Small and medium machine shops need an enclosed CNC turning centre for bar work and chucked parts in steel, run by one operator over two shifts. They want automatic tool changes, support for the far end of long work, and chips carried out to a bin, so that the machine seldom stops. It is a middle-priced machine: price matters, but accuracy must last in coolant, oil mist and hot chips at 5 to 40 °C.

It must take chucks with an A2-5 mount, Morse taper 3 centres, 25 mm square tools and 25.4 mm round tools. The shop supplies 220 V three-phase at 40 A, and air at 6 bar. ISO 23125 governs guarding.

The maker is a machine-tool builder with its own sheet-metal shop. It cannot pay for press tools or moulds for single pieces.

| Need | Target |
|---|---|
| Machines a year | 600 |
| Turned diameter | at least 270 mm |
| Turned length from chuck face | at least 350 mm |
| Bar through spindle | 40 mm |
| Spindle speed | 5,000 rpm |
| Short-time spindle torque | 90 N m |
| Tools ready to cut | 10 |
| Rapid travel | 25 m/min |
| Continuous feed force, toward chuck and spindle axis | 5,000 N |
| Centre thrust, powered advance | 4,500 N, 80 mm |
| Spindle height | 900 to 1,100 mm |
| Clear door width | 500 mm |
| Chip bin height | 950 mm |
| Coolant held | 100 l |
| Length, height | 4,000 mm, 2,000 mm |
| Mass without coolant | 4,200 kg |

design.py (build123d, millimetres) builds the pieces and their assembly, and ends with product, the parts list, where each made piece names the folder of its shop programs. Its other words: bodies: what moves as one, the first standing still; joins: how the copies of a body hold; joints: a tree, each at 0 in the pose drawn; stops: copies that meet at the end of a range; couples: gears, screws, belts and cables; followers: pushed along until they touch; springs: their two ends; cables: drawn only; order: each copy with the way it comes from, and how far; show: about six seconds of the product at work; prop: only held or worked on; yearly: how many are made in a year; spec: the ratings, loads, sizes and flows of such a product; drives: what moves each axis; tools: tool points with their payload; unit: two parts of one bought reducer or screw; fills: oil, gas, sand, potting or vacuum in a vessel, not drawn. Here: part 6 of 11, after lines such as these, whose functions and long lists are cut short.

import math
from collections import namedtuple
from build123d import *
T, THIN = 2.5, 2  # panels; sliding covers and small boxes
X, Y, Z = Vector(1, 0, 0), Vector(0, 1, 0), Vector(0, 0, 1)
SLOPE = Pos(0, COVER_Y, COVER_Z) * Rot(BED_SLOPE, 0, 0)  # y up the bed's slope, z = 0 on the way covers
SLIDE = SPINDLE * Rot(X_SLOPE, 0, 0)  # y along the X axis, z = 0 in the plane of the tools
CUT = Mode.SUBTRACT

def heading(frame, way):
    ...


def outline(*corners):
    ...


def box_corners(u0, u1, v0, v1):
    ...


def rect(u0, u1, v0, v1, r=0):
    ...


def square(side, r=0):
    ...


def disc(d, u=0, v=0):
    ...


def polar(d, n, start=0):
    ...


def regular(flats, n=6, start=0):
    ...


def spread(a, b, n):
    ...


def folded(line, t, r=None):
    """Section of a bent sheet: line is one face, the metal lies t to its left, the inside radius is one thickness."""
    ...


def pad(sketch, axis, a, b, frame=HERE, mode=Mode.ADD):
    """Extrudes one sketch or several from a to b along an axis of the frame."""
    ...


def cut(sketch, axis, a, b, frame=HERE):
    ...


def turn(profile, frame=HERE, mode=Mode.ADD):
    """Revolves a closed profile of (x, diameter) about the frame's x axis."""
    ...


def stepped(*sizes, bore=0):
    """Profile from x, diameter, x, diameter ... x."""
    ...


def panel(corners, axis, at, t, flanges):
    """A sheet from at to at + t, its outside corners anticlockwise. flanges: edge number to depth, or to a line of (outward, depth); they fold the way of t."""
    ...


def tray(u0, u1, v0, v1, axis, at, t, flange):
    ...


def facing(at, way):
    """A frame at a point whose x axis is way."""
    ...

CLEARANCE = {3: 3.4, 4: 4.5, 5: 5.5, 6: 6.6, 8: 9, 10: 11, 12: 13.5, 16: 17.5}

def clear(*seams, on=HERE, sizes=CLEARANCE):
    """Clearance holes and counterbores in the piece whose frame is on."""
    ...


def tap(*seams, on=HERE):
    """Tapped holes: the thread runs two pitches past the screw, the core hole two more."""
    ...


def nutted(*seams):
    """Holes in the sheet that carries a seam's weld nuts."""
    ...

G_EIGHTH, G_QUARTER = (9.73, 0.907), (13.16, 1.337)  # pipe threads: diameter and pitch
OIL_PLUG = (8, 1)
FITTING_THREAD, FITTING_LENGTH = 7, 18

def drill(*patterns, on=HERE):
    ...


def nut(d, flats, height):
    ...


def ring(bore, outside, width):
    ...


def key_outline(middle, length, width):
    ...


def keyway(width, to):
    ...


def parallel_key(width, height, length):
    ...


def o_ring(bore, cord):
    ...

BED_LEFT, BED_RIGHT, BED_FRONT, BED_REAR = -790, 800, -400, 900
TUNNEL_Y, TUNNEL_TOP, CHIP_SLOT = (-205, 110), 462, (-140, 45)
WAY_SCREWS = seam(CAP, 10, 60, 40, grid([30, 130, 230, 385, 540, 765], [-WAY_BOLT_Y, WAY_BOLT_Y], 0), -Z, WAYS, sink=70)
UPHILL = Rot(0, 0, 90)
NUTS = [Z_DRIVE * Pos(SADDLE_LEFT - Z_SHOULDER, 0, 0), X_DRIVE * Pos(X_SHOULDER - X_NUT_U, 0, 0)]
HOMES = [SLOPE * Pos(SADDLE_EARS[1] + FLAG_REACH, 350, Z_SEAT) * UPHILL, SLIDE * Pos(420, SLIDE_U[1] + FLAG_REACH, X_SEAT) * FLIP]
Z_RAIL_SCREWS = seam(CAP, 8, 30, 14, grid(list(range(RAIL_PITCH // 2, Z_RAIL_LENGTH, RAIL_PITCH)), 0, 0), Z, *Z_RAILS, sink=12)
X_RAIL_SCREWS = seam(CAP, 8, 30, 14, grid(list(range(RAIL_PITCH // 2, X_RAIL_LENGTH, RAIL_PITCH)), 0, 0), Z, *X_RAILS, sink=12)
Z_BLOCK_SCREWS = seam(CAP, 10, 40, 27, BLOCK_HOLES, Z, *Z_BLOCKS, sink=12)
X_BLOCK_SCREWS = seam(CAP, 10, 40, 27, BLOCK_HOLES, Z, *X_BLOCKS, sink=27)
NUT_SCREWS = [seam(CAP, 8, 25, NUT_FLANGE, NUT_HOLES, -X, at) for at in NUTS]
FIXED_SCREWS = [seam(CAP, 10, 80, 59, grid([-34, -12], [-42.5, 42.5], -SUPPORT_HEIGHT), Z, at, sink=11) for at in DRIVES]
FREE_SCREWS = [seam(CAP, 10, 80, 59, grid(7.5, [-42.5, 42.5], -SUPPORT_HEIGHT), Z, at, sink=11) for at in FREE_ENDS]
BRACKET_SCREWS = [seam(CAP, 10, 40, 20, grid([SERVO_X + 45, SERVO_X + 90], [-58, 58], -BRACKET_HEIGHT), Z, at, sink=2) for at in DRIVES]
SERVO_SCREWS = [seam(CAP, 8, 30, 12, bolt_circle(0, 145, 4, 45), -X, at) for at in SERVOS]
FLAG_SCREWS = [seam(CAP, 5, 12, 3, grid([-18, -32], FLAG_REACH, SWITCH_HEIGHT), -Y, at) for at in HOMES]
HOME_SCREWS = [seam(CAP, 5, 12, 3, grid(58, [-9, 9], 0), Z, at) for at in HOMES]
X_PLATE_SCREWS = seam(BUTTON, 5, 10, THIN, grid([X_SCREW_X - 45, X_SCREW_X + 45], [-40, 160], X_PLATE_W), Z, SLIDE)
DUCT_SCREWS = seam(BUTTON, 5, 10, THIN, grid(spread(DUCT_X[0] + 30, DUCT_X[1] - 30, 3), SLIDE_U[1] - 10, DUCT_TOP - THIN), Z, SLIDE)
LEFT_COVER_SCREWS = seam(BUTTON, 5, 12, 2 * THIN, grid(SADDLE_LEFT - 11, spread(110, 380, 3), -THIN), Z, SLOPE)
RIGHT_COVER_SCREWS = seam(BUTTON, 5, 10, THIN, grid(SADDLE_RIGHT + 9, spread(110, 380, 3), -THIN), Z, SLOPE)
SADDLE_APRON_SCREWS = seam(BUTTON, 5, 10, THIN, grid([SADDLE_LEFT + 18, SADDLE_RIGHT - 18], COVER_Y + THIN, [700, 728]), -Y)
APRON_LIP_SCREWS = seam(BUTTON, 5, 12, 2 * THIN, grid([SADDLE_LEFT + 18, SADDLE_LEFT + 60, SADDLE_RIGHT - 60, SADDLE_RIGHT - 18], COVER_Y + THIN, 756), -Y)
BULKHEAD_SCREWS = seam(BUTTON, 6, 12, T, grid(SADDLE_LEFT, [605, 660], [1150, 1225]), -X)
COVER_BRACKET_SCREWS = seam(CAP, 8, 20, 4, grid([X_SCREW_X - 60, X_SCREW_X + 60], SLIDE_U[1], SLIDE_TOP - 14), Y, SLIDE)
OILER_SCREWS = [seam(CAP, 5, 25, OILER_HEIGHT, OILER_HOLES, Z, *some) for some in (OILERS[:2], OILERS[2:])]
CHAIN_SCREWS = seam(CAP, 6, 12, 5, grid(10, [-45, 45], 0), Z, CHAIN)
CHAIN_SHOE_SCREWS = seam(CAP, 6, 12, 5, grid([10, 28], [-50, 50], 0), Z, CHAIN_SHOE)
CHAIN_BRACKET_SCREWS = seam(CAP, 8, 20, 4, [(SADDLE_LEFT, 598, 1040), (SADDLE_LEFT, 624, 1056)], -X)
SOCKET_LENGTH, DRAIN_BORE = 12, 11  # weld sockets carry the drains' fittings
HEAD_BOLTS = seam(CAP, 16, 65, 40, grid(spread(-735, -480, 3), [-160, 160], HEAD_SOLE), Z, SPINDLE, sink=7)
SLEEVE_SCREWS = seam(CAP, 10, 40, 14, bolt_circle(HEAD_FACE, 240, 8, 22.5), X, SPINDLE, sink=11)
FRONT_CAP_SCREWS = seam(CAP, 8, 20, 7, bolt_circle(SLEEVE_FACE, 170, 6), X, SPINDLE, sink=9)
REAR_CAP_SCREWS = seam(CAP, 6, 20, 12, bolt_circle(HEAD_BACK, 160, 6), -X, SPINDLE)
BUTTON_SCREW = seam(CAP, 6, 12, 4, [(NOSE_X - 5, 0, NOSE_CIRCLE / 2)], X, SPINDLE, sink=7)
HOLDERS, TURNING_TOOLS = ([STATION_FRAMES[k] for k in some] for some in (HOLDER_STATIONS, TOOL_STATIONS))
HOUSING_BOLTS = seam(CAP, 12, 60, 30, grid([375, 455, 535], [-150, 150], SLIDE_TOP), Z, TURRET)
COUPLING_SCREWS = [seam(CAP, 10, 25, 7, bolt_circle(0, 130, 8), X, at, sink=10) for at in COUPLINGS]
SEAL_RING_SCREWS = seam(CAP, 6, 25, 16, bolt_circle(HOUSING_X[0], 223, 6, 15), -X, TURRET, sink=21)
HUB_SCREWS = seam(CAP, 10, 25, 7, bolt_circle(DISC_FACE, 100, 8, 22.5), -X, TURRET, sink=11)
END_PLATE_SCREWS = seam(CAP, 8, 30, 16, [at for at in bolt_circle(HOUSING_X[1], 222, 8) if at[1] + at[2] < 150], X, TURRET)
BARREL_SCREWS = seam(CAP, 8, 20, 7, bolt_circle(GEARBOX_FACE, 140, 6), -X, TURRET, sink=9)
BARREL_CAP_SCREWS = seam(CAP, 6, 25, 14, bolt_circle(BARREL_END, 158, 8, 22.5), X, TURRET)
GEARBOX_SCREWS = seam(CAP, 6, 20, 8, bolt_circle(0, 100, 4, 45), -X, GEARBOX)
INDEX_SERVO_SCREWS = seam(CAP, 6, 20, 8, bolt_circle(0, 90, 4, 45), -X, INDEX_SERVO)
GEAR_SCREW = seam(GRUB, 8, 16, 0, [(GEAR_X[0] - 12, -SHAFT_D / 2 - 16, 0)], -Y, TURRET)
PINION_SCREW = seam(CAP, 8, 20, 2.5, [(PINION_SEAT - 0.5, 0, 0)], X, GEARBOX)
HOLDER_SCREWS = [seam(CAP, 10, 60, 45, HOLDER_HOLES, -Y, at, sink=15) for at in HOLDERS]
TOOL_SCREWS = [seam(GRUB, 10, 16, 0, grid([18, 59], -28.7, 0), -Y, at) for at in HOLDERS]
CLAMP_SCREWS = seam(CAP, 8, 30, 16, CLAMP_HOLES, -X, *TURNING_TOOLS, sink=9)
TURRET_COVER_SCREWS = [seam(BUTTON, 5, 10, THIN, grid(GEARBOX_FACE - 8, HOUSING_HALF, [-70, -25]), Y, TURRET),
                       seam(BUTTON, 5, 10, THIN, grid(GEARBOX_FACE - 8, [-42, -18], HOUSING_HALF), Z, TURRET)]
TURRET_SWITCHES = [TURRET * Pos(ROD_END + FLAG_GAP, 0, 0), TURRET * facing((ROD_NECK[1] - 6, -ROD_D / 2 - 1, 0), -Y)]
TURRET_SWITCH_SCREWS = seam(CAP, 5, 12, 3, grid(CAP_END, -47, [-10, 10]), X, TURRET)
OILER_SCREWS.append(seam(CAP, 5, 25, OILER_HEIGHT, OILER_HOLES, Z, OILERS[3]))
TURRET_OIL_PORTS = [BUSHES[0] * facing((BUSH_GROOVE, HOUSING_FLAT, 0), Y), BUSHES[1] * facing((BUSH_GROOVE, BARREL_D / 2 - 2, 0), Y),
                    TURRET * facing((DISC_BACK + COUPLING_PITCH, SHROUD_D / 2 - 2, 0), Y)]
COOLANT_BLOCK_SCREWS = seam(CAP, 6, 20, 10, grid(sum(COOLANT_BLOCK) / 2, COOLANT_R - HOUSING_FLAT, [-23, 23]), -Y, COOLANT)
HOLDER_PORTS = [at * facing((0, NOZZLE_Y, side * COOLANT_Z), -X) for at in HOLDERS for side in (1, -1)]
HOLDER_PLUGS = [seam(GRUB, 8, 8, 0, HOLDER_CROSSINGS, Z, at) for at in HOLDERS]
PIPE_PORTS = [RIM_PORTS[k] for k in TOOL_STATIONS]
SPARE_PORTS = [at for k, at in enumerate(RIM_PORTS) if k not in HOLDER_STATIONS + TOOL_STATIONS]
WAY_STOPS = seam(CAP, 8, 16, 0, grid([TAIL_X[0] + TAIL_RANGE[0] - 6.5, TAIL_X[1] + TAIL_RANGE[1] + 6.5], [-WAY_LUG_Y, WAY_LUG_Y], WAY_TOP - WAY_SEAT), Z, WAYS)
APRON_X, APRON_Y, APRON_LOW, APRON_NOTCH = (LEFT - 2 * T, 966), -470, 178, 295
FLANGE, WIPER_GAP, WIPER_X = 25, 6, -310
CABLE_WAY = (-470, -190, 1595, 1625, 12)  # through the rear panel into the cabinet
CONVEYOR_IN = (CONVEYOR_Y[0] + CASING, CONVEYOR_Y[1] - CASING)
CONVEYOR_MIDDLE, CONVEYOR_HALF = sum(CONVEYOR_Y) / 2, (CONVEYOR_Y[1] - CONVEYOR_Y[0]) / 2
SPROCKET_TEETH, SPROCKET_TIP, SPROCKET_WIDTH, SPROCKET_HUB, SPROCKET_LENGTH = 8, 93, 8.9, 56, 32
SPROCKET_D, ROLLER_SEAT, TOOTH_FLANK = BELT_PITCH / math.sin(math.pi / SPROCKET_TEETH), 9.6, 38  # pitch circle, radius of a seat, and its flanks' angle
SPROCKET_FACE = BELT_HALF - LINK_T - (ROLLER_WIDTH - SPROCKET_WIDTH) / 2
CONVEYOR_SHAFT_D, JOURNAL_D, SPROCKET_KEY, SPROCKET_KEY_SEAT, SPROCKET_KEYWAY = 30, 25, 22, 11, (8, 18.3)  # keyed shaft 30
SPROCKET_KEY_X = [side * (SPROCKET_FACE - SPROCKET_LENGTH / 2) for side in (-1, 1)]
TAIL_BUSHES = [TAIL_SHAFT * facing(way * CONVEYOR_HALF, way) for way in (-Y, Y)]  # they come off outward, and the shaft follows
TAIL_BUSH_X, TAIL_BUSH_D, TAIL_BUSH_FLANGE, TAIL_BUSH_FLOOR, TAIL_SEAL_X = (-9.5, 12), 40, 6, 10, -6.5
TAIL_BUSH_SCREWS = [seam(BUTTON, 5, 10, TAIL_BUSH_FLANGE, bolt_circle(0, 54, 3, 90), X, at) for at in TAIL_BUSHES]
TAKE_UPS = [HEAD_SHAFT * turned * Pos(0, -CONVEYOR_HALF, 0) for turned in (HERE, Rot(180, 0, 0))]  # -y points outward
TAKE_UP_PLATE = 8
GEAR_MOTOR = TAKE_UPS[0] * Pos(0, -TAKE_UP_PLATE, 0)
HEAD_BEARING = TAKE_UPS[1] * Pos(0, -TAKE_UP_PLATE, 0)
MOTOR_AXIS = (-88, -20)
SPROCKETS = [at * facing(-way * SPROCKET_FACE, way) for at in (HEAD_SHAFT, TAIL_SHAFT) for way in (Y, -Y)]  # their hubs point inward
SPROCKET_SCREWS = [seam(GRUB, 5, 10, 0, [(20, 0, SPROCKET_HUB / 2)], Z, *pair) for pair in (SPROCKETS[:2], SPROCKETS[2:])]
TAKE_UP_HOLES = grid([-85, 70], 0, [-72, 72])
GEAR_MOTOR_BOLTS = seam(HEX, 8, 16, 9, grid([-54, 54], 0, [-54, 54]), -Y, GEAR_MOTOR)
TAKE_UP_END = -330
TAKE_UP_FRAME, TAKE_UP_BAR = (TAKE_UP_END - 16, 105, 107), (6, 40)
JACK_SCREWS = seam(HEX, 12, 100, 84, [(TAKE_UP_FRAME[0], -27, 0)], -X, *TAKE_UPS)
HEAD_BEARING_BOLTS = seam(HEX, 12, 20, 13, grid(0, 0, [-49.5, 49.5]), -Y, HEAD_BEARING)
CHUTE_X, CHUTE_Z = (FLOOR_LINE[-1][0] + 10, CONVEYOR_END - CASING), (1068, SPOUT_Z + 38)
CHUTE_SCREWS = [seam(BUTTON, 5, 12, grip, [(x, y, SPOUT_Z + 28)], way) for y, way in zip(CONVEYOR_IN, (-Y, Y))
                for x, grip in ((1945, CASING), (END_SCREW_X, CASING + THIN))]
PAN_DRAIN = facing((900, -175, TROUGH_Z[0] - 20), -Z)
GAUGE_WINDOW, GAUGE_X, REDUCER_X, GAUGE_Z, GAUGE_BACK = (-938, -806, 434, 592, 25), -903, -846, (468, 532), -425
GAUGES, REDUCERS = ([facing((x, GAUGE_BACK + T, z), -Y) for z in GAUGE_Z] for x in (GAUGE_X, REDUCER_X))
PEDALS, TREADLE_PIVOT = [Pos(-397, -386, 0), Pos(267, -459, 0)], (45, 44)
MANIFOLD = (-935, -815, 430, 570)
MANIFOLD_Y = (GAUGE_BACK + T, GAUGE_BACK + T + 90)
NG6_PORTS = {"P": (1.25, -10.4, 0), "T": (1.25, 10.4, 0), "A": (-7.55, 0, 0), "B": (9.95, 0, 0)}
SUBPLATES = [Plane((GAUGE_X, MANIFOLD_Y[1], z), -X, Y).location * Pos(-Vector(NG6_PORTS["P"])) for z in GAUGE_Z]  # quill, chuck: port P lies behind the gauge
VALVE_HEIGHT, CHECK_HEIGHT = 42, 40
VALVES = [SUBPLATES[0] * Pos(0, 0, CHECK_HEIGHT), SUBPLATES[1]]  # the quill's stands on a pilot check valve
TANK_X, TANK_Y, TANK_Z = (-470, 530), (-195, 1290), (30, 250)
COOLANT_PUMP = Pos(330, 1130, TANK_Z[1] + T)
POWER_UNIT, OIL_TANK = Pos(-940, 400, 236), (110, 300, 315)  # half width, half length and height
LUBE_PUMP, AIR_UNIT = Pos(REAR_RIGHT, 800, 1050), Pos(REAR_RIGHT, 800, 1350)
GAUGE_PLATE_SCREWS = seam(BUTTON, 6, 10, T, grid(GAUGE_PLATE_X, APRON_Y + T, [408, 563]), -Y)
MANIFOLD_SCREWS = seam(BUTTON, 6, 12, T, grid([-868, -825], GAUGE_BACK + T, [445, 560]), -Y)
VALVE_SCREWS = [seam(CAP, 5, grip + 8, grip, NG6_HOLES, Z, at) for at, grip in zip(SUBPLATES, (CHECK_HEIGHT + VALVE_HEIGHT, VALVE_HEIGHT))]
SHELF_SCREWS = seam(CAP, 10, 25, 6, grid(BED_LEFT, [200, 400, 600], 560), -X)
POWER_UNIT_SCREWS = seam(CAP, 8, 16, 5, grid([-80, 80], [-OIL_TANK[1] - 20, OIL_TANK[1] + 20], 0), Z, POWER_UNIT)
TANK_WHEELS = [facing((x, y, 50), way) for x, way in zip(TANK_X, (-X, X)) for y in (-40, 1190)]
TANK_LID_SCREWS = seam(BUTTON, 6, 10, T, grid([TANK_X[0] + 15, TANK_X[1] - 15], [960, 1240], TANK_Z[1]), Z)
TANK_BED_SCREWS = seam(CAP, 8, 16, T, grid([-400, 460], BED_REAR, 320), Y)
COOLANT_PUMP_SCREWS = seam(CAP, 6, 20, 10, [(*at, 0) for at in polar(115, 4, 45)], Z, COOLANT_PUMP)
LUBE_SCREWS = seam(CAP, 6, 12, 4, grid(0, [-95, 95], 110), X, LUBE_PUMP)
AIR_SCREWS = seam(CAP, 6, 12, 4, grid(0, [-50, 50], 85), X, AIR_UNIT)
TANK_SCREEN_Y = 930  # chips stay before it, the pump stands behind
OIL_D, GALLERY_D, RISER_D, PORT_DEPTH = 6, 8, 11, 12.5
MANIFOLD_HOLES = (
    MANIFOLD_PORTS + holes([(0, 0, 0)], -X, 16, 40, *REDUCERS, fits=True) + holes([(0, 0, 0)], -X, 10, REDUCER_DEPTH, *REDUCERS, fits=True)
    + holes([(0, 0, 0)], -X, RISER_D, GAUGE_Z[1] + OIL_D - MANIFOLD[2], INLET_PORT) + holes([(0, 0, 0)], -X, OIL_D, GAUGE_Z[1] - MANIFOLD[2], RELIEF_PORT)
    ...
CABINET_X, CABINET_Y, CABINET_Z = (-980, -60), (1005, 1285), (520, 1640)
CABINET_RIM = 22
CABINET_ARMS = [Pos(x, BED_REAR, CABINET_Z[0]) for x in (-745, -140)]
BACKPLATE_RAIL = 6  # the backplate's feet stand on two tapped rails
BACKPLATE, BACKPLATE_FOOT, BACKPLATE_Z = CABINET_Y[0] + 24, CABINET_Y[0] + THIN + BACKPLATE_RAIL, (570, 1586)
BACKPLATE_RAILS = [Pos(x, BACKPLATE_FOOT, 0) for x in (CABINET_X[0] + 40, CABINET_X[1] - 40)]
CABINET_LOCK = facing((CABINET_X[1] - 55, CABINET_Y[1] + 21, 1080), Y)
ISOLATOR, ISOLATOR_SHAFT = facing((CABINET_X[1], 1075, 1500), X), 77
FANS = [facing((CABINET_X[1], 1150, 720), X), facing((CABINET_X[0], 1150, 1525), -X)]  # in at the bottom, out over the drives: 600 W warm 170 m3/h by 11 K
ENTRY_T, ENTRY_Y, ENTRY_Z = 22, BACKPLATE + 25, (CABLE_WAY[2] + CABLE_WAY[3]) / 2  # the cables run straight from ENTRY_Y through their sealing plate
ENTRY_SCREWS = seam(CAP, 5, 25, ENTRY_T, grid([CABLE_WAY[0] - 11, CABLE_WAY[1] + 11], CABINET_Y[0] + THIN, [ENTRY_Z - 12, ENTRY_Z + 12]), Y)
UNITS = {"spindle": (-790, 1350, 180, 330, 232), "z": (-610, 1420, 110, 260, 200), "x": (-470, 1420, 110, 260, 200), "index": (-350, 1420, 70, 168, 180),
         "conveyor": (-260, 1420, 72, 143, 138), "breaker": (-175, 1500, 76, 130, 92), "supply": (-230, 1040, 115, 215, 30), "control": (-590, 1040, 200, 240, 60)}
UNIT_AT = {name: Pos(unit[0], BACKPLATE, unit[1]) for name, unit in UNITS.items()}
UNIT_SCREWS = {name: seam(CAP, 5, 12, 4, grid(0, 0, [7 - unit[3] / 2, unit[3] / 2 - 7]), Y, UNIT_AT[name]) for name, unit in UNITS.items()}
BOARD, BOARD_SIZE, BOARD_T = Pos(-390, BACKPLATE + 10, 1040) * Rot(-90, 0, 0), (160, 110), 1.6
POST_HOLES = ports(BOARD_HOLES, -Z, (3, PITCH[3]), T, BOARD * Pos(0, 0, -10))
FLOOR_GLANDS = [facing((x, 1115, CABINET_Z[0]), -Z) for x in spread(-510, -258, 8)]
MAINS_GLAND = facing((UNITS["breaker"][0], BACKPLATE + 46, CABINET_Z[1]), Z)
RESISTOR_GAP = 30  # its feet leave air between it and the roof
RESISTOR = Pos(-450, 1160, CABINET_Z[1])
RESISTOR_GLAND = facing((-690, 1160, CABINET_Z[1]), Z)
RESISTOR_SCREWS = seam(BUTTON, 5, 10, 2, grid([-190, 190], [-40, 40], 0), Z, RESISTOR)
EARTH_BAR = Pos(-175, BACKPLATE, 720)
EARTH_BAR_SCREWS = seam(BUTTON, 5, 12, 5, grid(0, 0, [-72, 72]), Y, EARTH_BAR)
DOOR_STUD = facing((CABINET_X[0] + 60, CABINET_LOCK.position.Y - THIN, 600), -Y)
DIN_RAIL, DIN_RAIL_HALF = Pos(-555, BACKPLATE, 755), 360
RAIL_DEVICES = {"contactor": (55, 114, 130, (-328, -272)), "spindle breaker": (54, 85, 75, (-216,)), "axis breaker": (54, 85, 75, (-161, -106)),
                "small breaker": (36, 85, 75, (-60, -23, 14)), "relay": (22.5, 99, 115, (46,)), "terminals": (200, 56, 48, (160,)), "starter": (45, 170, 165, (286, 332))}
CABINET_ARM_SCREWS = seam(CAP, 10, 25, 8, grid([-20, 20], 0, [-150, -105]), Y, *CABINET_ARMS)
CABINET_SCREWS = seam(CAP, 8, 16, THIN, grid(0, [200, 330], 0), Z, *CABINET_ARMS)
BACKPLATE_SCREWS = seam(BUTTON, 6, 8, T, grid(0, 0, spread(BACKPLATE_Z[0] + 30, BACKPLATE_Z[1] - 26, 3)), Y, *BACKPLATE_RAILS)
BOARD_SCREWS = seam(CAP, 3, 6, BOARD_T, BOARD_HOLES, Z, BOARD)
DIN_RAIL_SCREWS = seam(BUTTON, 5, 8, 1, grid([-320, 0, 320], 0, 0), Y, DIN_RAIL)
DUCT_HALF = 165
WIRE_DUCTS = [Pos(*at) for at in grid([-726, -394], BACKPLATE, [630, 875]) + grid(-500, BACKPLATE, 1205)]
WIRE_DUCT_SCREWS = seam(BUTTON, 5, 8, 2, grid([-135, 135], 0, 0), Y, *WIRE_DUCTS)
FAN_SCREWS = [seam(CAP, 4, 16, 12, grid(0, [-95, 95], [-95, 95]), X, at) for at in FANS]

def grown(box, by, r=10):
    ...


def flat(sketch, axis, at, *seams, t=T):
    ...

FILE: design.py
def sprocket_blank():
    with BuildPart() as part:
        turn([(0, CONVEYOR_SHAFT_D), (0, SPROCKET_D), (1, SPROCKET_TIP), (SPROCKET_WIDTH - 1, SPROCKET_TIP), (SPROCKET_WIDTH, SPROCKET_D),
              (SPROCKET_WIDTH, SPROCKET_HUB), (SPROCKET_LENGTH, SPROCKET_HUB), (SPROCKET_LENGTH, CONVEYOR_SHAFT_D)])
    return part.part


def make_sprocket():
    root, flank = SPROCKET_D / 2 - ROLLER_SEAT / math.sin(math.radians(TOOTH_FLANK)), 26 * math.tan(math.radians(TOOTH_FLANK))
    gap = outline((0, root, ROLLER_SEAT), (flank, root + 26), (-flank, root + 26))
    with BuildPart() as part:
        add(sprocket_blank())
        cut([gap.moved(Rot(0, 0, 360 * k / SPROCKET_TEETH)) for k in range(SPROCKET_TEETH)], "X", 0, SPROCKET_WIDTH)
        cut(keyway(*SPROCKET_KEYWAY), "X", 0, SPROCKET_LENGTH)
        tap(SPROCKET_SCREWS[0], on=SPROCKETS[0])
    return part.part


def make_sprocket_key():
    return parallel_key(8, 7, SPROCKET_KEY)


def sprocket_keyways():
    return [key_outline(x, SPROCKET_KEY, 8) for x in SPROCKET_KEY_X]


def make_head_shaft():
    seat = CONVEYOR_HALF + TAKE_UP_PLATE + 2
    with BuildPart() as part:
        turn(stepped(-seat - 135, JOURNAL_D, -seat, CONVEYOR_SHAFT_D, seat, JOURNAL_D, seat + 36))
        cut(sprocket_keyways(), "Z", SPROCKET_KEY_SEAT, CONVEYOR_SHAFT_D)
        cut(key_outline(-seat - 90, 50, 8), "Z", 8.5, 13)  # keyed shaft 25
    return part.part


def make_head_shaft_key():
    return parallel_key(8, 7, 50)


def make_tail_shaft():
    seat, end = SPROCKET_FACE, CONVEYOR_HALF + TAIL_BUSH_FLOOR - 1
    with BuildPart() as part:
        turn(stepped(-end, JOURNAL_D - 0.06, -seat, CONVEYOR_SHAFT_D, seat, JOURNAL_D - 0.06, end))
        chamfer(part.edges().filter_by(lambda edge: abs(abs(edge.center().X) - end) < 0.01), 1)  # leads the seal on
        cut(sprocket_keyways(), "Z", SPROCKET_KEY_SEAT, CONVEYOR_SHAFT_D)
    return part.part


def make_tail_bush():
    """A blind bush, filled with grease behind an O-ring."""
    a, b = TAIL_BUSH_X
    with BuildPart() as part:
        turn(stepped(a, TAIL_BUSH_D - 0.2, 0, 68, TAIL_BUSH_FLANGE, TAIL_BUSH_D, b))
        turn(stepped(a, JOURNAL_D, TAIL_SEAL_X - 1.3, JOURNAL_D + 3.3, TAIL_SEAL_X + 1.3, JOURNAL_D, TAIL_BUSH_FLOOR), mode=CUT)
        clear(TAIL_BUSH_SCREWS[0], on=TAIL_BUSHES[0])
    return part.part


def make_tail_o_ring():
    return o_ring(24.5, 2)


def make_take_up_frame():
    (end, tip, half), (t, width) = TAKE_UP_FRAME, TAKE_UP_BAR
    with BuildPart() as part:
        pad(folded([(tip, half), (end, half), (end, -half), (tip, -half)], t, 1.5 * t), "Y", -width, 0)
        tap(JACK_SCREWS, on=TAKE_UPS[0])
    return part.part


def make_take_up_plate():
    with BuildPart() as part:
        pad(folded([(TAKE_UP_END, -40), (TAKE_UP_END, 0), (98, 0)], -TAKE_UP_PLATE, 12), "Z", -100, 100)
        cut([disc(36), *[key_outline(x, 39, 9).moved(Pos(0, z)) for x, _, z in TAKE_UP_HOLES]], "Y", -TAKE_UP_PLATE, 0)
        tap(GEAR_MOTOR_BOLTS, on=TAKE_UPS[0])
        tap(HEAD_BEARING_BOLTS, on=TAKE_UPS[1])
    return part.part


def make_jack_nut():
    return nut(12, 18, 10.8)


def make_head_bearing():
    with BuildPart() as part:
        pad(outline((-14, -65, 12), (14, -65, 12), (34, 0), (14, 65, 12), (-14, 65, 12), (-34, 0)), "Y", -13, 0)
        pad(disc(68), "Y", -27, 0)
        turn(stepped(-27, 40, -23.55, 52.06, -8.45, 40, 0), UPHILL, CUT)
        clear(HEAD_BEARING_BOLTS, on=HEAD_BEARING)
    return part.part


def make_head_bearing_insert():
    with BuildPart() as part:
        turn(stepped(-36, 34, -23.5, 52, -8.5, 34, -2, bore=25))
    return part.part


def make_conveyor_gear_case():
    with BuildPart() as part:
        pad(square(128, 10), "Y", -9, 0)
        turn([(-9, 0), (-9, 90), (-36, 90), (-36, 136, 8), (-140, 136, 4), (-140, 124), (-128, 122), (-128, 80), (-160, 74, 10), (-160, 0)], UPHILL)
        pad([rect(36, 64, -3, 3).moved(Rot(0, 0, a)) for a in range(0, 360, 45)], "Y", -139, -128)  # ribs
        pad(square(100, 24).moved(Pos(*MOTOR_AXIS)), "X", -80, -30)
        turn(stepped(-145, 40.1, -120.05, 80.1, -69.95, 40.1, 0), UPHILL, CUT)
        clear(GEAR_MOTOR_BOLTS, on=GEAR_MOTOR)
    return part.part


def make_conveyor_output():
    with BuildPart() as part:
        turn(stepped(-140, 40, -120, 80, -70, 40, -2, bore=25))
        cut(rect(-4, 4, 0, 15.8), "X", -120, 0)
    return part.part


def make_conveyor_motor():
    with BuildPart() as part:
        pad(square(134, 34), "X", -240, -80)
        cut([rect(-3, 3, 60, 90).moved(Rot(0, 0, a)) for a in range(0, 360, 15)], "X", -240, -92)  # fins
    return part.part


def make_conveyor_fan_cover():
    with BuildPart() as part:
        pad(square(138, 34), "X", -317, -240)
        chamfer(part.faces().sort_by(Axis.X)[0].edges(), 14)
        pad(rect(-285, -185, -42, 42, 8), "Z", -108, -67)  # terminal box
    return part.part


def make_drip_pan():
    (front, back), end, low, high, bevel = TUNNEL_Y, 1295, PAN_DRAIN.position.Z, 82, 22
    cheek = outline((end - 2 * THIN, low + 3 * THIN), (end + 3 * THIN, low + 3 * THIN), (end + bevel, low + bevel), (end + bevel, low + high), (end - 2 * THIN, low + high))
    with BuildPart() as part:
        panel(box_corners(830, end, front, back), "Z", low, THIN, {0: high, 1: [(bevel, bevel), (bevel, high)], 2: high, 3: 20})
        for y in (front, back - THIN):
            pad(cheek, "Y", y, y + THIN)
        cut(disc(DRAIN_BORE), "X", -THIN, 0, PAN_DRAIN)
    return part.part


def chute_corner():
    """Cut away for the return track."""
    x, z = CHUTE_X[0], CHUTE_Z[1]
    cut(outline((x, z - 20), (x + 35, z), (x, z)), "Y", *CONVEYOR_IN)


def make_chute():
    (front, back), (start, end) = CONVEYOR_IN, CHUTE_X
    with BuildPart() as part:
        pad(folded([(start, front), (end, front), (end, back)], THIN), "Z", *CHUTE_Z)
        chute_corner()
        nutted(*CHUTE_SCREWS[:2])
    return part.part


def make_chute_cheek():
    with BuildPart() as part:
        pad(rect(CHUTE_X[0], CHUTE_X[1] - THIN, *CHUTE_Z), "Y", CONVEYOR_IN[1] - THIN, CONVEYOR_IN[1])
        chute_corner()
        nutted(*CHUTE_SCREWS[2:])
    return part.part


def make_weld_nut_m8():
    return nut(8, 14, 6.5)


def make_lifting_eye():
    with BuildPart() as part:
        pad([disc(52, 0, 80), rect(-6, 6, 0, 60)], "Y", 0, 8)
        cut(disc(32, 0, 80), "Y", 0, 8)
    return part.part


# ---- Hydraulics, coolant, oil and air


def make_gauge_plate():
    a, b, foot = GAUGE_WINDOW[0] - 5, GAUGE_WINDOW[1] + 5, APRON_Y + T
    with BuildPart() as part:
        pad(folded([(a - 23, foot), (a, foot), (a, GAUGE_BACK), (b, GAUGE_BACK), (b, foot), (b + 23, foot)], T), "Z", 395, 600)
        cut([disc(28, at.position.X, at.position.Z) for at in GAUGES + REDUCERS], "Y", GAUGE_BACK, GAUGE_BACK + T)
        clear(MANIFOLD_SCREWS)
        tap(GAUGE_PLATE_SCREWS)
    return part.part

def make_manifold():
    with BuildPart() as part:
        pad(rect(*MANIFOLD), "Y", *MANIFOLD_Y)
        drill(MANIFOLD_HOLES)
        tap(MANIFOLD_SCREWS, *VALVE_SCREWS)
    return part.part


def make_banjo_fitting():
    with BuildPart() as part:
        turn(stepped(-FITTING_THREAD, G_QUARTER[0], 0, 18, 14))
        pad(regular(17), "X", 14, 19)
        pad(disc(8, 7, 0), "Y", 0, 30)
        cut(disc(OIL_D), "X", -FITTING_THREAD, 10)
        cut(disc(5, 7, 0), "Y", 0, 30)
    return part.part


def make_oil_plug():
    with BuildPart() as part:
        turn(stepped(-8, OIL_PLUG[0], 0, 12, 3))
        cut(regular(4), "X", -2, 3)
    return part.part


def make_gauge():
    with BuildPart() as part:
        turn(stepped(-11, 13.16, 0, 17, 12, 58, 36, 62, 42))
        cut(disc(54), "X", 40, 42)
        cut([rect(-0.25, 0.25, 20 if k % 5 == 0 else 23, 26).moved(Rot(0, 0, a)) for k, a in enumerate(spread(-135, 135, 31))], "X", 39.7, 40)  # a tick each 2 bar
        pad(outline((-2, -6), (2, -6), (0, 23)).moved(Rot(0, 0, 50)), "X", 40, 41)
    return part.part


def make_reducing_valve():
    """Its nose takes the supply; the land parts the outlet from the tank port, which relieves the outlet and drains the spring's room."""
    with BuildPart() as part:
        turn(stepped(-48, 9.96, -29, 15.96, -24, 12, -12, 20, 0, 25, 14, 12, 24, 34, 44))
        cut([disc(7, *at) for at in polar(37, 8)], "X", 24, 44)
    return part.part


def make_solenoid_valve():
    """Its detent keeps the spool where it is when the current fails."""
    with BuildPart() as part:
        pad(rect(-32.5, 32.5, -23, 23, 3), "Z", 0, VALVE_HEIGHT)
        pad(disc(40, 0, 21), "X", -106, 106)
        pad(rect(-14, 14, -23, 23, 3), "Z", VALVE_HEIGHT, 78)  # terminal box
        cut([disc(OIL_D, x, y) for x, y, _ in NG6_PORTS.values()], "Z", 0, 12)
        clear(VALVE_SCREWS[1], on=VALVES[1])
    return part.part


def make_pilot_check_valve():
    """It shuts the oil in the quill's cylinder when the pressure fails."""
    with BuildPart() as part:
        pad(rect(-38, 38, -23, 23), "Z", 0, CHECK_HEIGHT)
        pad(regular(22).moved(Pos(0, CHECK_HEIGHT / 2)), "X", -52, 52)
        cut([disc(OIL_D, x, y) for x, y, _ in NG6_PORTS.values()], "Z", 0, CHECK_HEIGHT)
        clear(VALVE_SCREWS[0], on=SUBPLATES[0])
    return part.part


def make_pressure_switch():
    with BuildPart() as part:
        turn(stepped(-9, G_QUARTER[0], 0, 22, 55))
        pad(regular(24), "X", 0, 16)
    return part.part


def make_power_unit_shelf():
    x, y, z = POWER_UNIT.position
    with BuildPart() as part:
        pad(folded([(BED_LEFT, 585), (BED_LEFT, z - 6), (x - OIL_TANK[0], z - 6)], -6), "Y", y - OIL_TANK[1] - 45, y + OIL_TANK[1] + 45)
        clear(SHELF_SCREWS)
        tap(POWER_UNIT_SCREWS)
    return part.part


def make_power_unit():
    """At pressure the pump swings back to what leaks; the motor's fan draws air through the cooler of that oil."""
    x, y, top = OIL_TANK
    with BuildPart() as part:
        pad(rect(-x, x, -y - 35, y + 35, 8), "Z", 0, 5)
        pad(rect(-x, x, -y, y, 12), "Z", 5, top)
        turn(stepped(0, 190, 15, 130, 45, 175, 275), facing((0, 90, top), Z))
        pad([disc(70, -40, -240), rect(20, 100, -260, -140, 4)], "Z", top, top + 60)  # filter and valve block
        pad(rect(-100, 100, -70, -20, 4), "Z", top, top + 180)  # cooler
        clear(POWER_UNIT_SCREWS, on=POWER_UNIT)
    return part.part


def make_tank():
    (a, b), (low, top) = TANK_X, TANK_Z
    with BuildPart() as part:
        pad(folded([(a + FLANGE, top), (a, top), (a, low), (b, low), (b, top), (b - FLANGE, top)], T), "Y", *TANK_Y)
        cut([disc(CLEARANCE[10], at.position.Y, at.position.Z) for at in TANK_WHEELS[:2]], "X", a, b)
        tap(TANK_LID_SCREWS)
    return part.part


def make_weld_nut_m10():
    return nut(10, 17, 8)


def make_tank_end():
    return flat(rect(*TANK_X, *TANK_Z, 2 * T), "Y", 0)


def make_tank_screen():
    (a, b), (low, top) = TANK_X, TANK_Z
    with BuildPart() as part:
        pad(rect(a + T, b - T, low + T, top - T, 2 * T), "Y", TANK_SCREEN_Y, TANK_SCREEN_Y + THIN)
        cut([rect(x - 1.5, x + 1.5, low + 50, top - 40, 1.5) for x in range(a + 40, a + 520, 10)], "Y", TANK_SCREEN_Y, TANK_SCREEN_Y + THIN)
    return part.part


def make_tank_wheel():
    with BuildPart() as part:
        turn(stepped(0, 20, 2, 100, 28, 20, 30, bore=10.2))
    return part.part


def make_tank_lid():
    with BuildPart() as part:
        pad(folded([(BED_REAR, 345), (BED_REAR, TANK_Z[1]), (TANK_Y[1], TANK_Z[1])], T), "X", *TANK_X)
        cut(disc(94), "Z", -T, 0, COOLANT_PUMP)
        clear(TANK_LID_SCREWS, TANK_BED_SCREWS)
        nutted(COOLANT_PUMP_SCREWS)
    return part.part


def make_coolant_pump():
    with BuildPart() as part:
        turn(stepped(-195, 90, -140, 60, 0, 130, 10, 70, 60, 140, 270), Rot(0, -90, 0))
        pad(disc(30, 0, 35), "Y", -70, 0)  # outlet
        clear(COOLANT_PUMP_SCREWS, on=COOLANT_PUMP)
    return part.part


def make_lube_pump():
    with BuildPart() as part:
        pad(rect(-107, 107, -125, 125, 5), "X", 0, 4)
        pad(rect(4, 125, -85, 85, 12), "Z", -125, 95)
        clear(LUBE_SCREWS, on=LUBE_PUMP)
    return part.part


def make_air_unit():
    with BuildPart() as part:
        pad(rect(-60, 60, 10, 99, 5), "X", 0, 4)
        pad(rect(4, 74, -60, 60, 6), "Z", 10, 65)
        pad([disc(46, 40, y) for y in (-30, 30)], "Z", -100, 10)
        clear(AIR_SCREWS, on=AIR_UNIT)
    return part.part


def pedal_guard(front, back):
    pad(folded([(-80, 0), (-75, 154), (75, 154), (80, 0)], -6, 8), "Y", front, 70)
    pad(outline((-70, 0), (70, 0), (70, 70), (back, 154), (front, 154)), "X", -80, 80, mode=Mode.INTERSECT)
    pad(rect(-76, 76, 0, 4), "Y", -50, 10)


def make_chuck_pedal_guard():
    with BuildPart() as part:
        pedal_guard(-112, -22)
    return part.part


def make_tailstock_pedal_guard():
    with BuildPart() as part:
        pedal_guard(-100, 25)
        cut([outline((side * 80, -45), (side * 80, 70), (side * 48, 70), (side * 48, -12)) for side in (-1, 1)], "Z", 100, 154)
        cut(key_outline(0, 50, 16).moved(Pos(0, -55)), "Z", 140, 154)
    return part.part


def make_pedal_base():
    with BuildPart() as part:
        pad(rect(-62, 62, -72, 66, 14), "Z", 4, 20)
        pad([rect(side * 52, side * 62, 30, 60) for side in (-1, 1)], "Z", 20, 56)
        cut(disc(8.1, *TREADLE_PIVOT), "X", -62, 62)
    return part.part


def make_treadle():
    with BuildPart() as part:
        pad(outline((-66, 30), (60, 30), (60, 64, 8), (-66, 48, 8)), "X", -51.8, 51.8)
        pad(disc(8, *TREADLE_PIVOT), "X", -61, 61)
    return part.part


def make_cable_gland():
    with BuildPart() as part:
        turn(stepped(-9, 20, 0, 27, 6, 23, 26, bore=12))
    return part.part


# ---- Electrical cabinet


def make_cabinet_arm():
    with BuildPart() as part:
        pad(folded([(0, -175), (0, 0), (370, 0)], -8, 12), "X", -40, 40)
        clear(CABINET_ARM_SCREWS, on=CABINET_ARMS[0])
        tap(CABINET_SCREWS, on=CABINET_ARMS[0])
    return part.part


def make_arm_gusset():
    return flat(outline((8, -170), (30, -170), (170, -30), (170, -8), (22, -8), (8, -22)), "X", -4, t=8)


def make_cabinet():
    (a, b), (back, front), (low, top) = CABINET_X, CABINET_Y, CABINET_Z
    with BuildPart() as part:
        pad(folded([(a + CABINET_RIM, front), (a, front), (a, back), (b, back), (b, front), (b - CABINET_RIM, front)], THIN), "Z", low + THIN, top - THIN)
        cut(rect(*CABLE_WAY), "Y", back, back + THIN)
        for at in FANS:
            cut(square(177), "X", -THIN, 0, at)
        cut(disc(22.5), "X", -THIN, 0, ISOLATOR)
        tap(*FAN_SCREWS, ENTRY_SCREWS)
    return part.part


def cabinet_end(z, t, glands):
    """A plate on the walls, folded to a rim on the door's side."""
    (a, b), (back, front) = CABINET_X, CABINET_Y
    pad(rect(a, b, back, front - 2 * THIN), "Z", z, z + t)
    pad(folded([(back, z), (front, z), (front, z + math.copysign(CABINET_RIM, t))], t), "X", a + CABINET_RIM, b - CABINET_RIM)
    cut([disc(d + 0.5, at.position.X, at.position.Y) for at, d in glands], "Z", z, z + t)


def make_cabinet_floor():
    with BuildPart() as part:
        cabinet_end(CABINET_Z[0], THIN, [(at, 20) for at in FLOOR_GLANDS])
        clear(CABINET_SCREWS)
    return part.part


def make_cabinet_roof():
    with BuildPart() as part:
        cabinet_end(CABINET_Z[1], -THIN, [(RESISTOR_GLAND, 20), (MAINS_GLAND, 32)])
        nutted(RESISTOR_SCREWS)
    return part.part


def make_cable_entry():
    """A split frame on a gasket, with a rubber insert that grips and seals each cable."""
    left, right, low, top, _ = CABLE_WAY
    inserts = [(cable["d"], x) for cable in MACHINE_CABLES for _, (x, y, z), _ in cable["through"] if (y, z) == (ENTRY_Y, ENTRY_Z)]
    wall = CABINET_Y[0] + THIN
    with BuildPart() as part:
        pad(rect(left - 20, right + 20, low - 7, top + 7, 5), "Y", wall, wall + ENTRY_T)
        cut([disc(d, x, ENTRY_Z) for d, x in inserts], "Y", wall, wall + ENTRY_T)
        clear(ENTRY_SCREWS)
    return part.part


def make_mains_gland():
    with BuildPart() as part:
        turn(stepped(-11, 32, 0, 42, 7, 36, 34, bore=21))
    return part.part


def make_mains_gland_nut():
    return ring(32, 42, 6)


def make_braking_resistor():
    with BuildPart() as part:
        for side in (-1, 1):
            pad(folded([(side * 200, 0), (side * 176, 0), (side * 176, RESISTOR_GAP)], -2 * side), "Y", -55, 55)
        pad(rect(-178, 178, -60, 60, 4), "Z", RESISTOR_GAP, RESISTOR_GAP + 88)
        cut([rect(x - 3, x + 3, -45, 45) for x in range(-160, 161, 20)], "Z", RESISTOR_GAP + 78, RESISTOR_GAP + 88)  # vents
        clear(RESISTOR_SCREWS, on=RESISTOR)
    return part.part


def make_earth_bar():
    with BuildPart() as part:
        pad(rect(-7.5, 7.5, -80, 80), "Y", 0, 5)
        pad([disc(9, 0, z) for z in spread(-54, 54, 10)], "Y", 5, 9)  # terminals
        clear(EARTH_BAR_SCREWS, on=EARTH_BAR)
    return part.part


def make_earth_stud():
    with BuildPart() as part:
        turn(stepped(0, 14, 2, 6, 14))
        pad(regular(10), "X", 4, 9)
    return part.part


def make_cabinet_seal():
    """As the shut door squeezes it, to three quarters of its height."""
    with BuildPart() as part:
        pad(grown((*CABINET_X, *CABINET_Z), -6, 14), "Y", CABINET_Y[1], DOOR_STUD.position.Y)
        cut(grown((*CABINET_X, *CABINET_Z), -18, 2), "Y", CABINET_Y[1], DOOR_STUD.position.Y)
    return part.part


def make_cabinet_door():
    with BuildPart() as part:
        tray(*CABINET_X, *CABINET_Z, "Y", CABINET_LOCK.position.Y, -THIN, 20)
        cut(disc(22.5), "X", -THIN, 0, CABINET_LOCK)
    return part.part


def make_hinge_pin_leaf():
    with BuildPart() as part:
        for z in (-45, 15.1):
            pad([disc(16), outline((0, -4), (5, -30), (9, -30), (9, -5), (6, -1))], "Z", z, z + 29.9)
        pad(disc(8), "Z", -20, 20)
    return part.part


def make_hinge_eye_leaf():
    with BuildPart() as part:
        pad([disc(16), rect(4, 9, 0, 15)], "Z", -15, 15)
        cut(disc(8.1), "Z", -15, 15)
    return part.part


def make_lock_housing():
    with BuildPart() as part:
        turn(stepped(-18, 28, -THIN, 22, 8, bore=10.1))
    return part.part


def make_lock_cam():
    with BuildPart() as part:
        turn(stepped(-23, 16, -18.05, 10, 8.05, 16, 10))
        pad(square(8), "X", 10, 18)
        pad(rect(-45, 10, -10, 10, 5), "X", -26, -23)
    return part.part


def make_isolator():
    with BuildPart() as part:
        turn(stepped(-20, 19, -14, 22, 0, 64, 14))
        pad(square(8), "X", -ISOLATOR_SHAFT, -20)
        pad(rect(-7, 7, -32, 32, 6), "X", 14, 36)
    return part.part


def make_filter_fan():
    with BuildPart() as part:
        pad(square(204, 6), "X", 0, 12)
        pad(square(176, 6), "X", -70, 0)
        cut([rect(-80, 80, z - 4, z + 4) for z in spread(-75, 75, 11)], "X", 4, 12)
        clear(FAN_SCREWS[0], on=FANS[0])
    return part.part


def make_backplate_rail():
    with BuildPart() as part:
        pad(rect(-12, 12, *BACKPLATE_Z, 3), "Y", -BACKPLATE_RAIL, 0)
        tap(BACKPLATE_SCREWS, on=BACKPLATE_RAILS[0])
    return part.part


def make_backplate():
    a, b, foot = CABINET_X[0] + 58, CABINET_X[1] - 58, BACKPLATE_FOOT
    with BuildPart() as part:
        pad(folded([(a - 28, foot), (a, foot), (a, BACKPLATE - T), (b, BACKPLATE - T), (b, foot), (b + 28, foot)], T), "Z", *BACKPLATE_Z)
        drill(POST_HOLES)
        clear(BACKPLATE_SCREWS)
        tap(*UNIT_SCREWS.values(), DIN_RAIL_SCREWS, WIRE_DUCT_SCREWS, EARTH_BAR_SCREWS)
    return part.part


def cabinet_unit(name):
    _, _, width, height, depth = UNITS[name]
    with BuildPart() as part:
        pad(rect(-width / 2, width / 2, -height / 2, height / 2), "Y", 0, 4)
        pad(rect(-width / 2, width / 2, 14 - height / 2, height / 2 - 14), "Y", 4, depth - 10)
        pad(rect(8 - width / 2, width / 2 - 8, 20 - height / 2, 40 - height / 2), "Y", depth - 10, depth)  # terminals
        clear(UNIT_SCREWS[name], on=UNIT_AT[name])
    return part.part


def make_spindle_drive():
    return cabinet_unit("spindle")


def make_z_drive():
    return cabinet_unit("z")


def make_x_drive():
    return cabinet_unit("x")


def make_index_drive():
    return cabinet_unit("index")


def make_conveyor_inverter():
    return cabinet_unit("conveyor")


def make_main_breaker():
    return cabinet_unit("breaker")


def make_power_supply():
    return cabinet_unit("supply")


def make_controller():
    return cabinet_unit("control")


def make_board_post():
    with BuildPart() as part:
        pad(regular(5.5), "Z", 0, 10)
        pad(disc(3), "Z", -6, 0)
        cut(disc(3), "Z", 4, 10)
    return part.part


def make_io_board():
    with BuildPart() as part:
        pad(rect(-BOARD_SIZE[0] / 2, BOARD_SIZE[0] / 2, -BOARD_SIZE[1] / 2, BOARD_SIZE[1] / 2, 3), "Z", 0, BOARD_T)
        clear(BOARD_SCREWS, on=BOARD)
    return part.part


def make_din_rail():
    with BuildPart() as part:
        pad(outline((0, -13.5), (6.5, -13.5), (6.5, -17.5), (7.5, -17.5), (7.5, -12.5), (1, -12.5), (1, 12.5), (7.5, 12.5), (7.5, 17.5), (6.5, 17.5),
                    (6.5, 13.5), (0, 13.5)), "X", -DIN_RAIL_HALF, DIN_RAIL_HALF)
        clear(DIN_RAIL_SCREWS, on=DIN_RAIL)
    return part.part


def rail_device(name):
    width, height, depth, _ = RAIL_DEVICES[name]
    with BuildPart() as part:
        pad([rect(4, 0.7 * depth, -height / 2, height / 2), rect(4, depth, -22.5, 22.5)], "X", -width / 2, width / 2)
        cut([rect(4, 6.5, -16.9, 16.9), rect(6.5, 7.5, -17.5, 17.5)], "X", -width / 2, width / 2)  # clip for a rail 35
    return part.part


def on_rail(name):
    return [DIN_RAIL * Pos(x, 0, 0) for x in RAIL_DEVICES[name][3]]


def make_contactor():
    return rail_device("contactor")


def make_spindle_breaker():
    return rail_device("spindle breaker")


def make_circuit_breaker():
    return rail_device("axis breaker")


def make_small_breaker():
    return rail_device("small breaker")


def make_safety_relay():
    return rail_device("relay")


def make_terminal_row():
    return rail_device("terminals")


def make_motor_starter():
    return rail_device("starter")


def make_wire_duct():
    with BuildPart() as part:
        pad(rect(0, 60, -20, 20), "X", -DUCT_HALF, DUCT_HALF)
        cut(rect(2, 60, -18, 18), "X", -DUCT_HALF, DUCT_HALF)
        cut([rect(x - 3, x + 3, 14, 60) for x in range(15 - DUCT_HALF, DUCT_HALF, 30)], "Z", -20, 20)
        clear(WIRE_DUCT_SCREWS, on=WIRE_DUCTS[0])
    return part.part


# ---- Order of assembly
UP_BED, UP_SLIDE, OUT_SLIDE = heading(SLOPE, Z), heading(SLIDE, Z), heading(SLIDE, Y)
ON_RAIL = "Contactor:1-2, Spindle breaker, Circuit breaker:1-2, Small breaker:1-3, Safety relay, Terminal row, Motor starter:1-2"


def named(text, *seams):
    """Copies from a list such as "Saddle, Guide block:1-4, Ball nut:2", and the screws of seams."""
    found = []
    for item in text.split(", "):
        name, _, span = item.partition(":")
        first, _, last = (span or "1").partition("-")
        found += [name] if name[0] == "@" else [f"{name}-{k}" for k in range(int(first), int(last or first) + 1)]
    return found + [copy for s in seams for copy in s.copies]


def screwed(*seams):
    return [{"put": s.copies, "from": list(s.holes[0][1]), "travel": s.length + s.sink + 2} for s in seams]


def one_by_one(s):
    return [s._replace(copies=[copy], holes=[hole]) for copy, hole in zip(s.copies, s.holes)]


def put(text, way=None, travel=0, *seams):
    return [{"put": named(text), **({"from": list(way), "travel": travel} if travel else {})}, *screwed(*seams)]


def singly(text, way, travel, *seams):
    return [*[{"put": [copy], "from": list(way), "travel": travel} for copy in named(text)], *screwed(*seams)]


def led(text, moves, *seams):
    return [{"put": named(text), "path": [list(move) for move in moves]}, *screwed(*seams)]


def laid(text, how):
    return [{"put": named(text), "in_place": how}]


def on_shaft(text, shaft, move, screws):
    """Two wheels that are held between the conveyor's sides while their shaft is pushed through."""
    drawn = {copy: [0, -340, 0] for copy in named(shaft)}
    return [*[{"put": [wheel], "path": [[0, inward, 0], list(move)], "aside": drawn} for wheel, inward in zip(named(text), (12, -12))], *screwed(screws)]


def group(name, *steps):
    return [{"group": name, "steps": [step for some in steps for step in some]}]


def reached(s, moves):
    """Screws that go in round a corner; moves gives the way out from a screw's place."""
    return [{"put": [copy], "path": [list(move) for move in moves(at)]} for copy, (at, _) in zip(s.copies, s.holes)]


def away(frame, axis, at):
    """The frame's axis, turned to the side on which at lies."""
    return heading(frame, axis) * math.copysign(1, heading(frame, axis).dot(at - frame.position))


def feed_drive(k, axis, up, back, length, under):
    n = k + 1
    return (group(f"{axis} support", put(f"Fixed support:{n}, Fixed support bearing:{n}"), put(f"Flange bumper:{n}", -back, 20))
            + group(f"{axis} screw", put(f"{axis} ball screw, Ball nut:{n}"), put(f"@{axis} support", back, 135), put(f"Screw lock nut:{n}", back, 50))
            + put(f"@{axis} screw", back, length, FIXED_SCREWS[k])
            + reached(NUT_SCREWS[k], lambda at: [back * 26, away(NUTS[k], Y, at) * 37.5, back * under, up * 120])
            + put(f"Servo bracket:{n}", back, 60, BRACKET_SCREWS[k]) + put(f"Bellows coupling:{n}", back, 125)
            + put(f"{axis} servo, {axis} servo shaft", back, 70, SERVO_SCREWS[k]) + put(f"Home flag:{n}", up, 60, FLAG_SCREWS[k])
            + put(f"Switch bracket:{n}", up, 80, HOME_SCREWS[k]) + singly(f"Proximity switch:{n}, Switch nut:{n}", heading(HOMES[k], X), 30))


MACHINE_STEPS = [
    put("Bed"), put("Levelling screw:1-4", Z, 140), put("Levelling nut:1-4", Z, 80), put("Levelling pad:1-4", -Z, 20),
    put("Tailstock clamp", Z, 60), put("Dowel pin:13-16", Z, 20), put("Front way, Rear way", Z, 60, WAY_SCREWS, WAY_STOPS),
    put("Z rail:1-2", UP_BED, 60, Z_RAIL_SCREWS), put("Z rail strip:1-2", UP_BED, 20),
    put("Guide block:1, Guide block:3", X, 620), put("Guide block:2, Guide block:4", X, 140),
    put("Free support:1, Free support bearing:1", UP_BED, 90, FREE_SCREWS[0]), put("End bumper:1", -X, 20),
    put("Saddle", UP_BED, 150, Z_BLOCK_SCREWS), feed_drive(0, "Z", UP_BED, -X, 140, 150), put("Oil manifold:1-2", UP_BED, 30, OILER_SCREWS[0]),
    put("Chain bracket", -X, 110, CHAIN_BRACKET_SCREWS), put("Drag chain, Drag chain end", Y, 140, CHAIN_SCREWS, CHAIN_SHOE_SCREWS),
    put("X rail:1-2", UP_SLIDE, 60, X_RAIL_SCREWS), put("X rail strip:1-2", UP_SLIDE, 20),
    put("Guide block:5, Guide block:7", OUT_SLIDE, 390), put("Guide block:6, Guide block:8", OUT_SLIDE, 140),
    put("Free support:2, Free support bearing:2", UP_SLIDE, 90, FREE_SCREWS[1]), put("End bumper:2", OUT_SLIDE, 20),
    group("cross slide", put("Cross slide"), put("Dowel pin:3-4", UP_SLIDE, 20)),
    put("X screw cover", UP_SLIDE, 30, X_PLATE_SCREWS), put("@cross slide", UP_SLIDE, 150, X_BLOCK_SCREWS), feed_drive(1, "X", UP_SLIDE, OUT_SLIDE, 330, 45),
    put("Oil manifold:3", X, 30, OILER_SCREWS[1]), put("Cover bracket", UP_SLIDE, 40), reached(COVER_BRACKET_SCREWS, lambda at: [OUT_SLIDE * 22, UP_SLIDE * 130]),
    group("front cap", put("Front cap"), laid("Cap O-ring:1", "opened")),
    group("spindle", put("Spindle"), put("Drive button", X, 20, BUTTON_SCREW), put("@front cap", -X, 560),
          *[put(f"Front bearing inner:{k}, Front bearing outer:{k}", -X, 540) for k in (1, 2)], singly("Front spacer, Front lock nut", -X, 490),
          put("Spindle sleeve", -X, 540, FRONT_CAP_SCREWS), *[put(f"Rear bearing inner:{k}, Rear bearing outer:{k}", -X, 240) for k in (1, 2)],
          put("Rear spacer", -X, 200), put("Rear cap", -X, 180, REAR_CAP_SCREWS), put("Spindle key", Z, 20), singly("Timing pulley, Spindle pulley, Rear lock nut", -X, 150)),
    put("Dowel pin:1-2", Z, 20), put("Headstock", Z, 100, HEAD_BOLTS), put("@spindle", X, 540, SLEEVE_SCREWS),
    *[group(f"holder {k + 1}", put(f"Boring holder:{k + 1}"), screwed(plugs)) for k, plugs in enumerate(HOLDER_PLUGS)],
    group("tool disc", put("Tool disc"), put("Dowel pin:5-6", X, 20), put("Turret coupling:1", X, 30, COUPLING_SCREWS[0]), put("Turret shaft", -X, 505, HUB_SCREWS),
          *[put(f"@holder {k + 1}", heading(at, -Y), 30, HOLDER_SCREWS[k]) for k, at in enumerate(HOLDERS)],
          *[put(f"{name}:{k + 1}", heading(at, X), 12)
            for name, some in (("Coolant nozzle", HOLDER_PORTS), ("Coolant pipe", PIPE_PORTS), ("Oil plug", SPARE_PORTS)) for k, at in enumerate(some)],
          put("Tool chuck, Boring bar, Drill", -X, 90, *TOOL_SCREWS), put("Turning tool:1-7", -X, 40), put("Clamp liner:1-7", -X, 40),
          put("Tool clamp:1-7", -X, 40, CLAMP_SCREWS)),
    group("turret cylinder", put("Turret cylinder"), put("Turret bush:2", -X, 50), laid("Shaft O-ring", "opened"),
          put("Air fitting:1", OUT_SLIDE, 20), put("Oil fitting:2", heading(TURRET_OIL_PORTS[1], X), 20), put("Turret end plate", -X, 30, BARREL_SCREWS),
          put("Index gearbox, Index gearbox shaft, Index gearbox input", X, 60, *one_by_one(GEARBOX_SCREWS)), singly("Index pinion, Pinion washer", -X, 40, PINION_SCREW)),
    group("turret piston", put("Turret piston"), laid("Piston O-ring, Piston hub O-ring", "opened")),
    group("cylinder cap", put("Turret cylinder cap"), laid("Cap O-ring:2, Tail O-ring:3", "opened"), put("Air fitting:2", X, 20)),
    group("shroud", put("Coupling shroud"), laid("Shroud O-ring", "opened"), put("Oil fitting:3", OUT_SLIDE, 20)),
    group("plunger", put("Coolant plunger"), laid("Plunger O-ring", "opened")),
    group("coolant block", put("Coolant block"), singly("@plunger, Plunger spring, Coolant inlet", X, 115)),
    group("turret cover", put("Turret cover"), put("Turret cover end", X, 20)),
    group("turret housing", put("Turret housing"), singly("Turret bush:1, Turret shaft seal", -X, 60), put("Dowel pin:7-8", -X, 20), put("Dowel pin:11-12", X, 20),
          put("Oil manifold:4, Oil fitting:1, Filler plug:2", OUT_SLIDE, 30, OILER_SCREWS[2])),
    put("@turret housing", UP_SLIDE, 120, HOUSING_BOLTS),
    put("Turret coupling:2", -X, 30, COUPLING_SCREWS[1]), put("@coolant block", -OUT_SLIDE, 30, COOLANT_BLOCK_SCREWS),
    put("@shroud", -X, 40, SEAL_RING_SCREWS), put("@tool disc", -X, 405), led("Turret key", [UP_SLIDE * 10, X * 205]),
    put("Index gear", X, 205, GEAR_SCREW), put("Filler plug", -OUT_SLIDE, 20), put("@turret cylinder", X, 185, END_PLATE_SCREWS),
    put("Clamp spring:1-6", X, 120), put("@turret piston", X, 50), singly("Piston lock nut, Switch rod", X, 30), put("@cylinder cap", X, 90, BARREL_CAP_SCREWS),
    put("Turret switch bracket", X, 50, TURRET_SWITCH_SCREWS),
    *[singly(f"Proximity switch:{k + 3}, Switch nut:{k + 3}", heading(at, X), 30) for k, at in enumerate(TURRET_SWITCHES)],
    put("Index servo, Index servo shaft", X, 40, INDEX_SERVO_SCREWS), put("@turret cover", X, 300, *TURRET_COVER_SCREWS),

    put("Saddle bulkhead", Z, 200, BULKHEAD_SCREWS), put("X top cover", OUT_SLIDE, 500, DUCT_SCREWS), put("X wiper", UP_SLIDE, 20),
    put("Saddle apron", -Y, 30, SADDLE_APRON_SCREWS), put("Apron lip", -Y, 30, APRON_LIP_SCREWS), singly("Saddle seal, Left way cover", -X, 100),
    put("Way cover strap", Z - Y, 30, LEFT_COVER_SCREWS), put("Right way cover", X, 200, RIGHT_COVER_SCREWS),
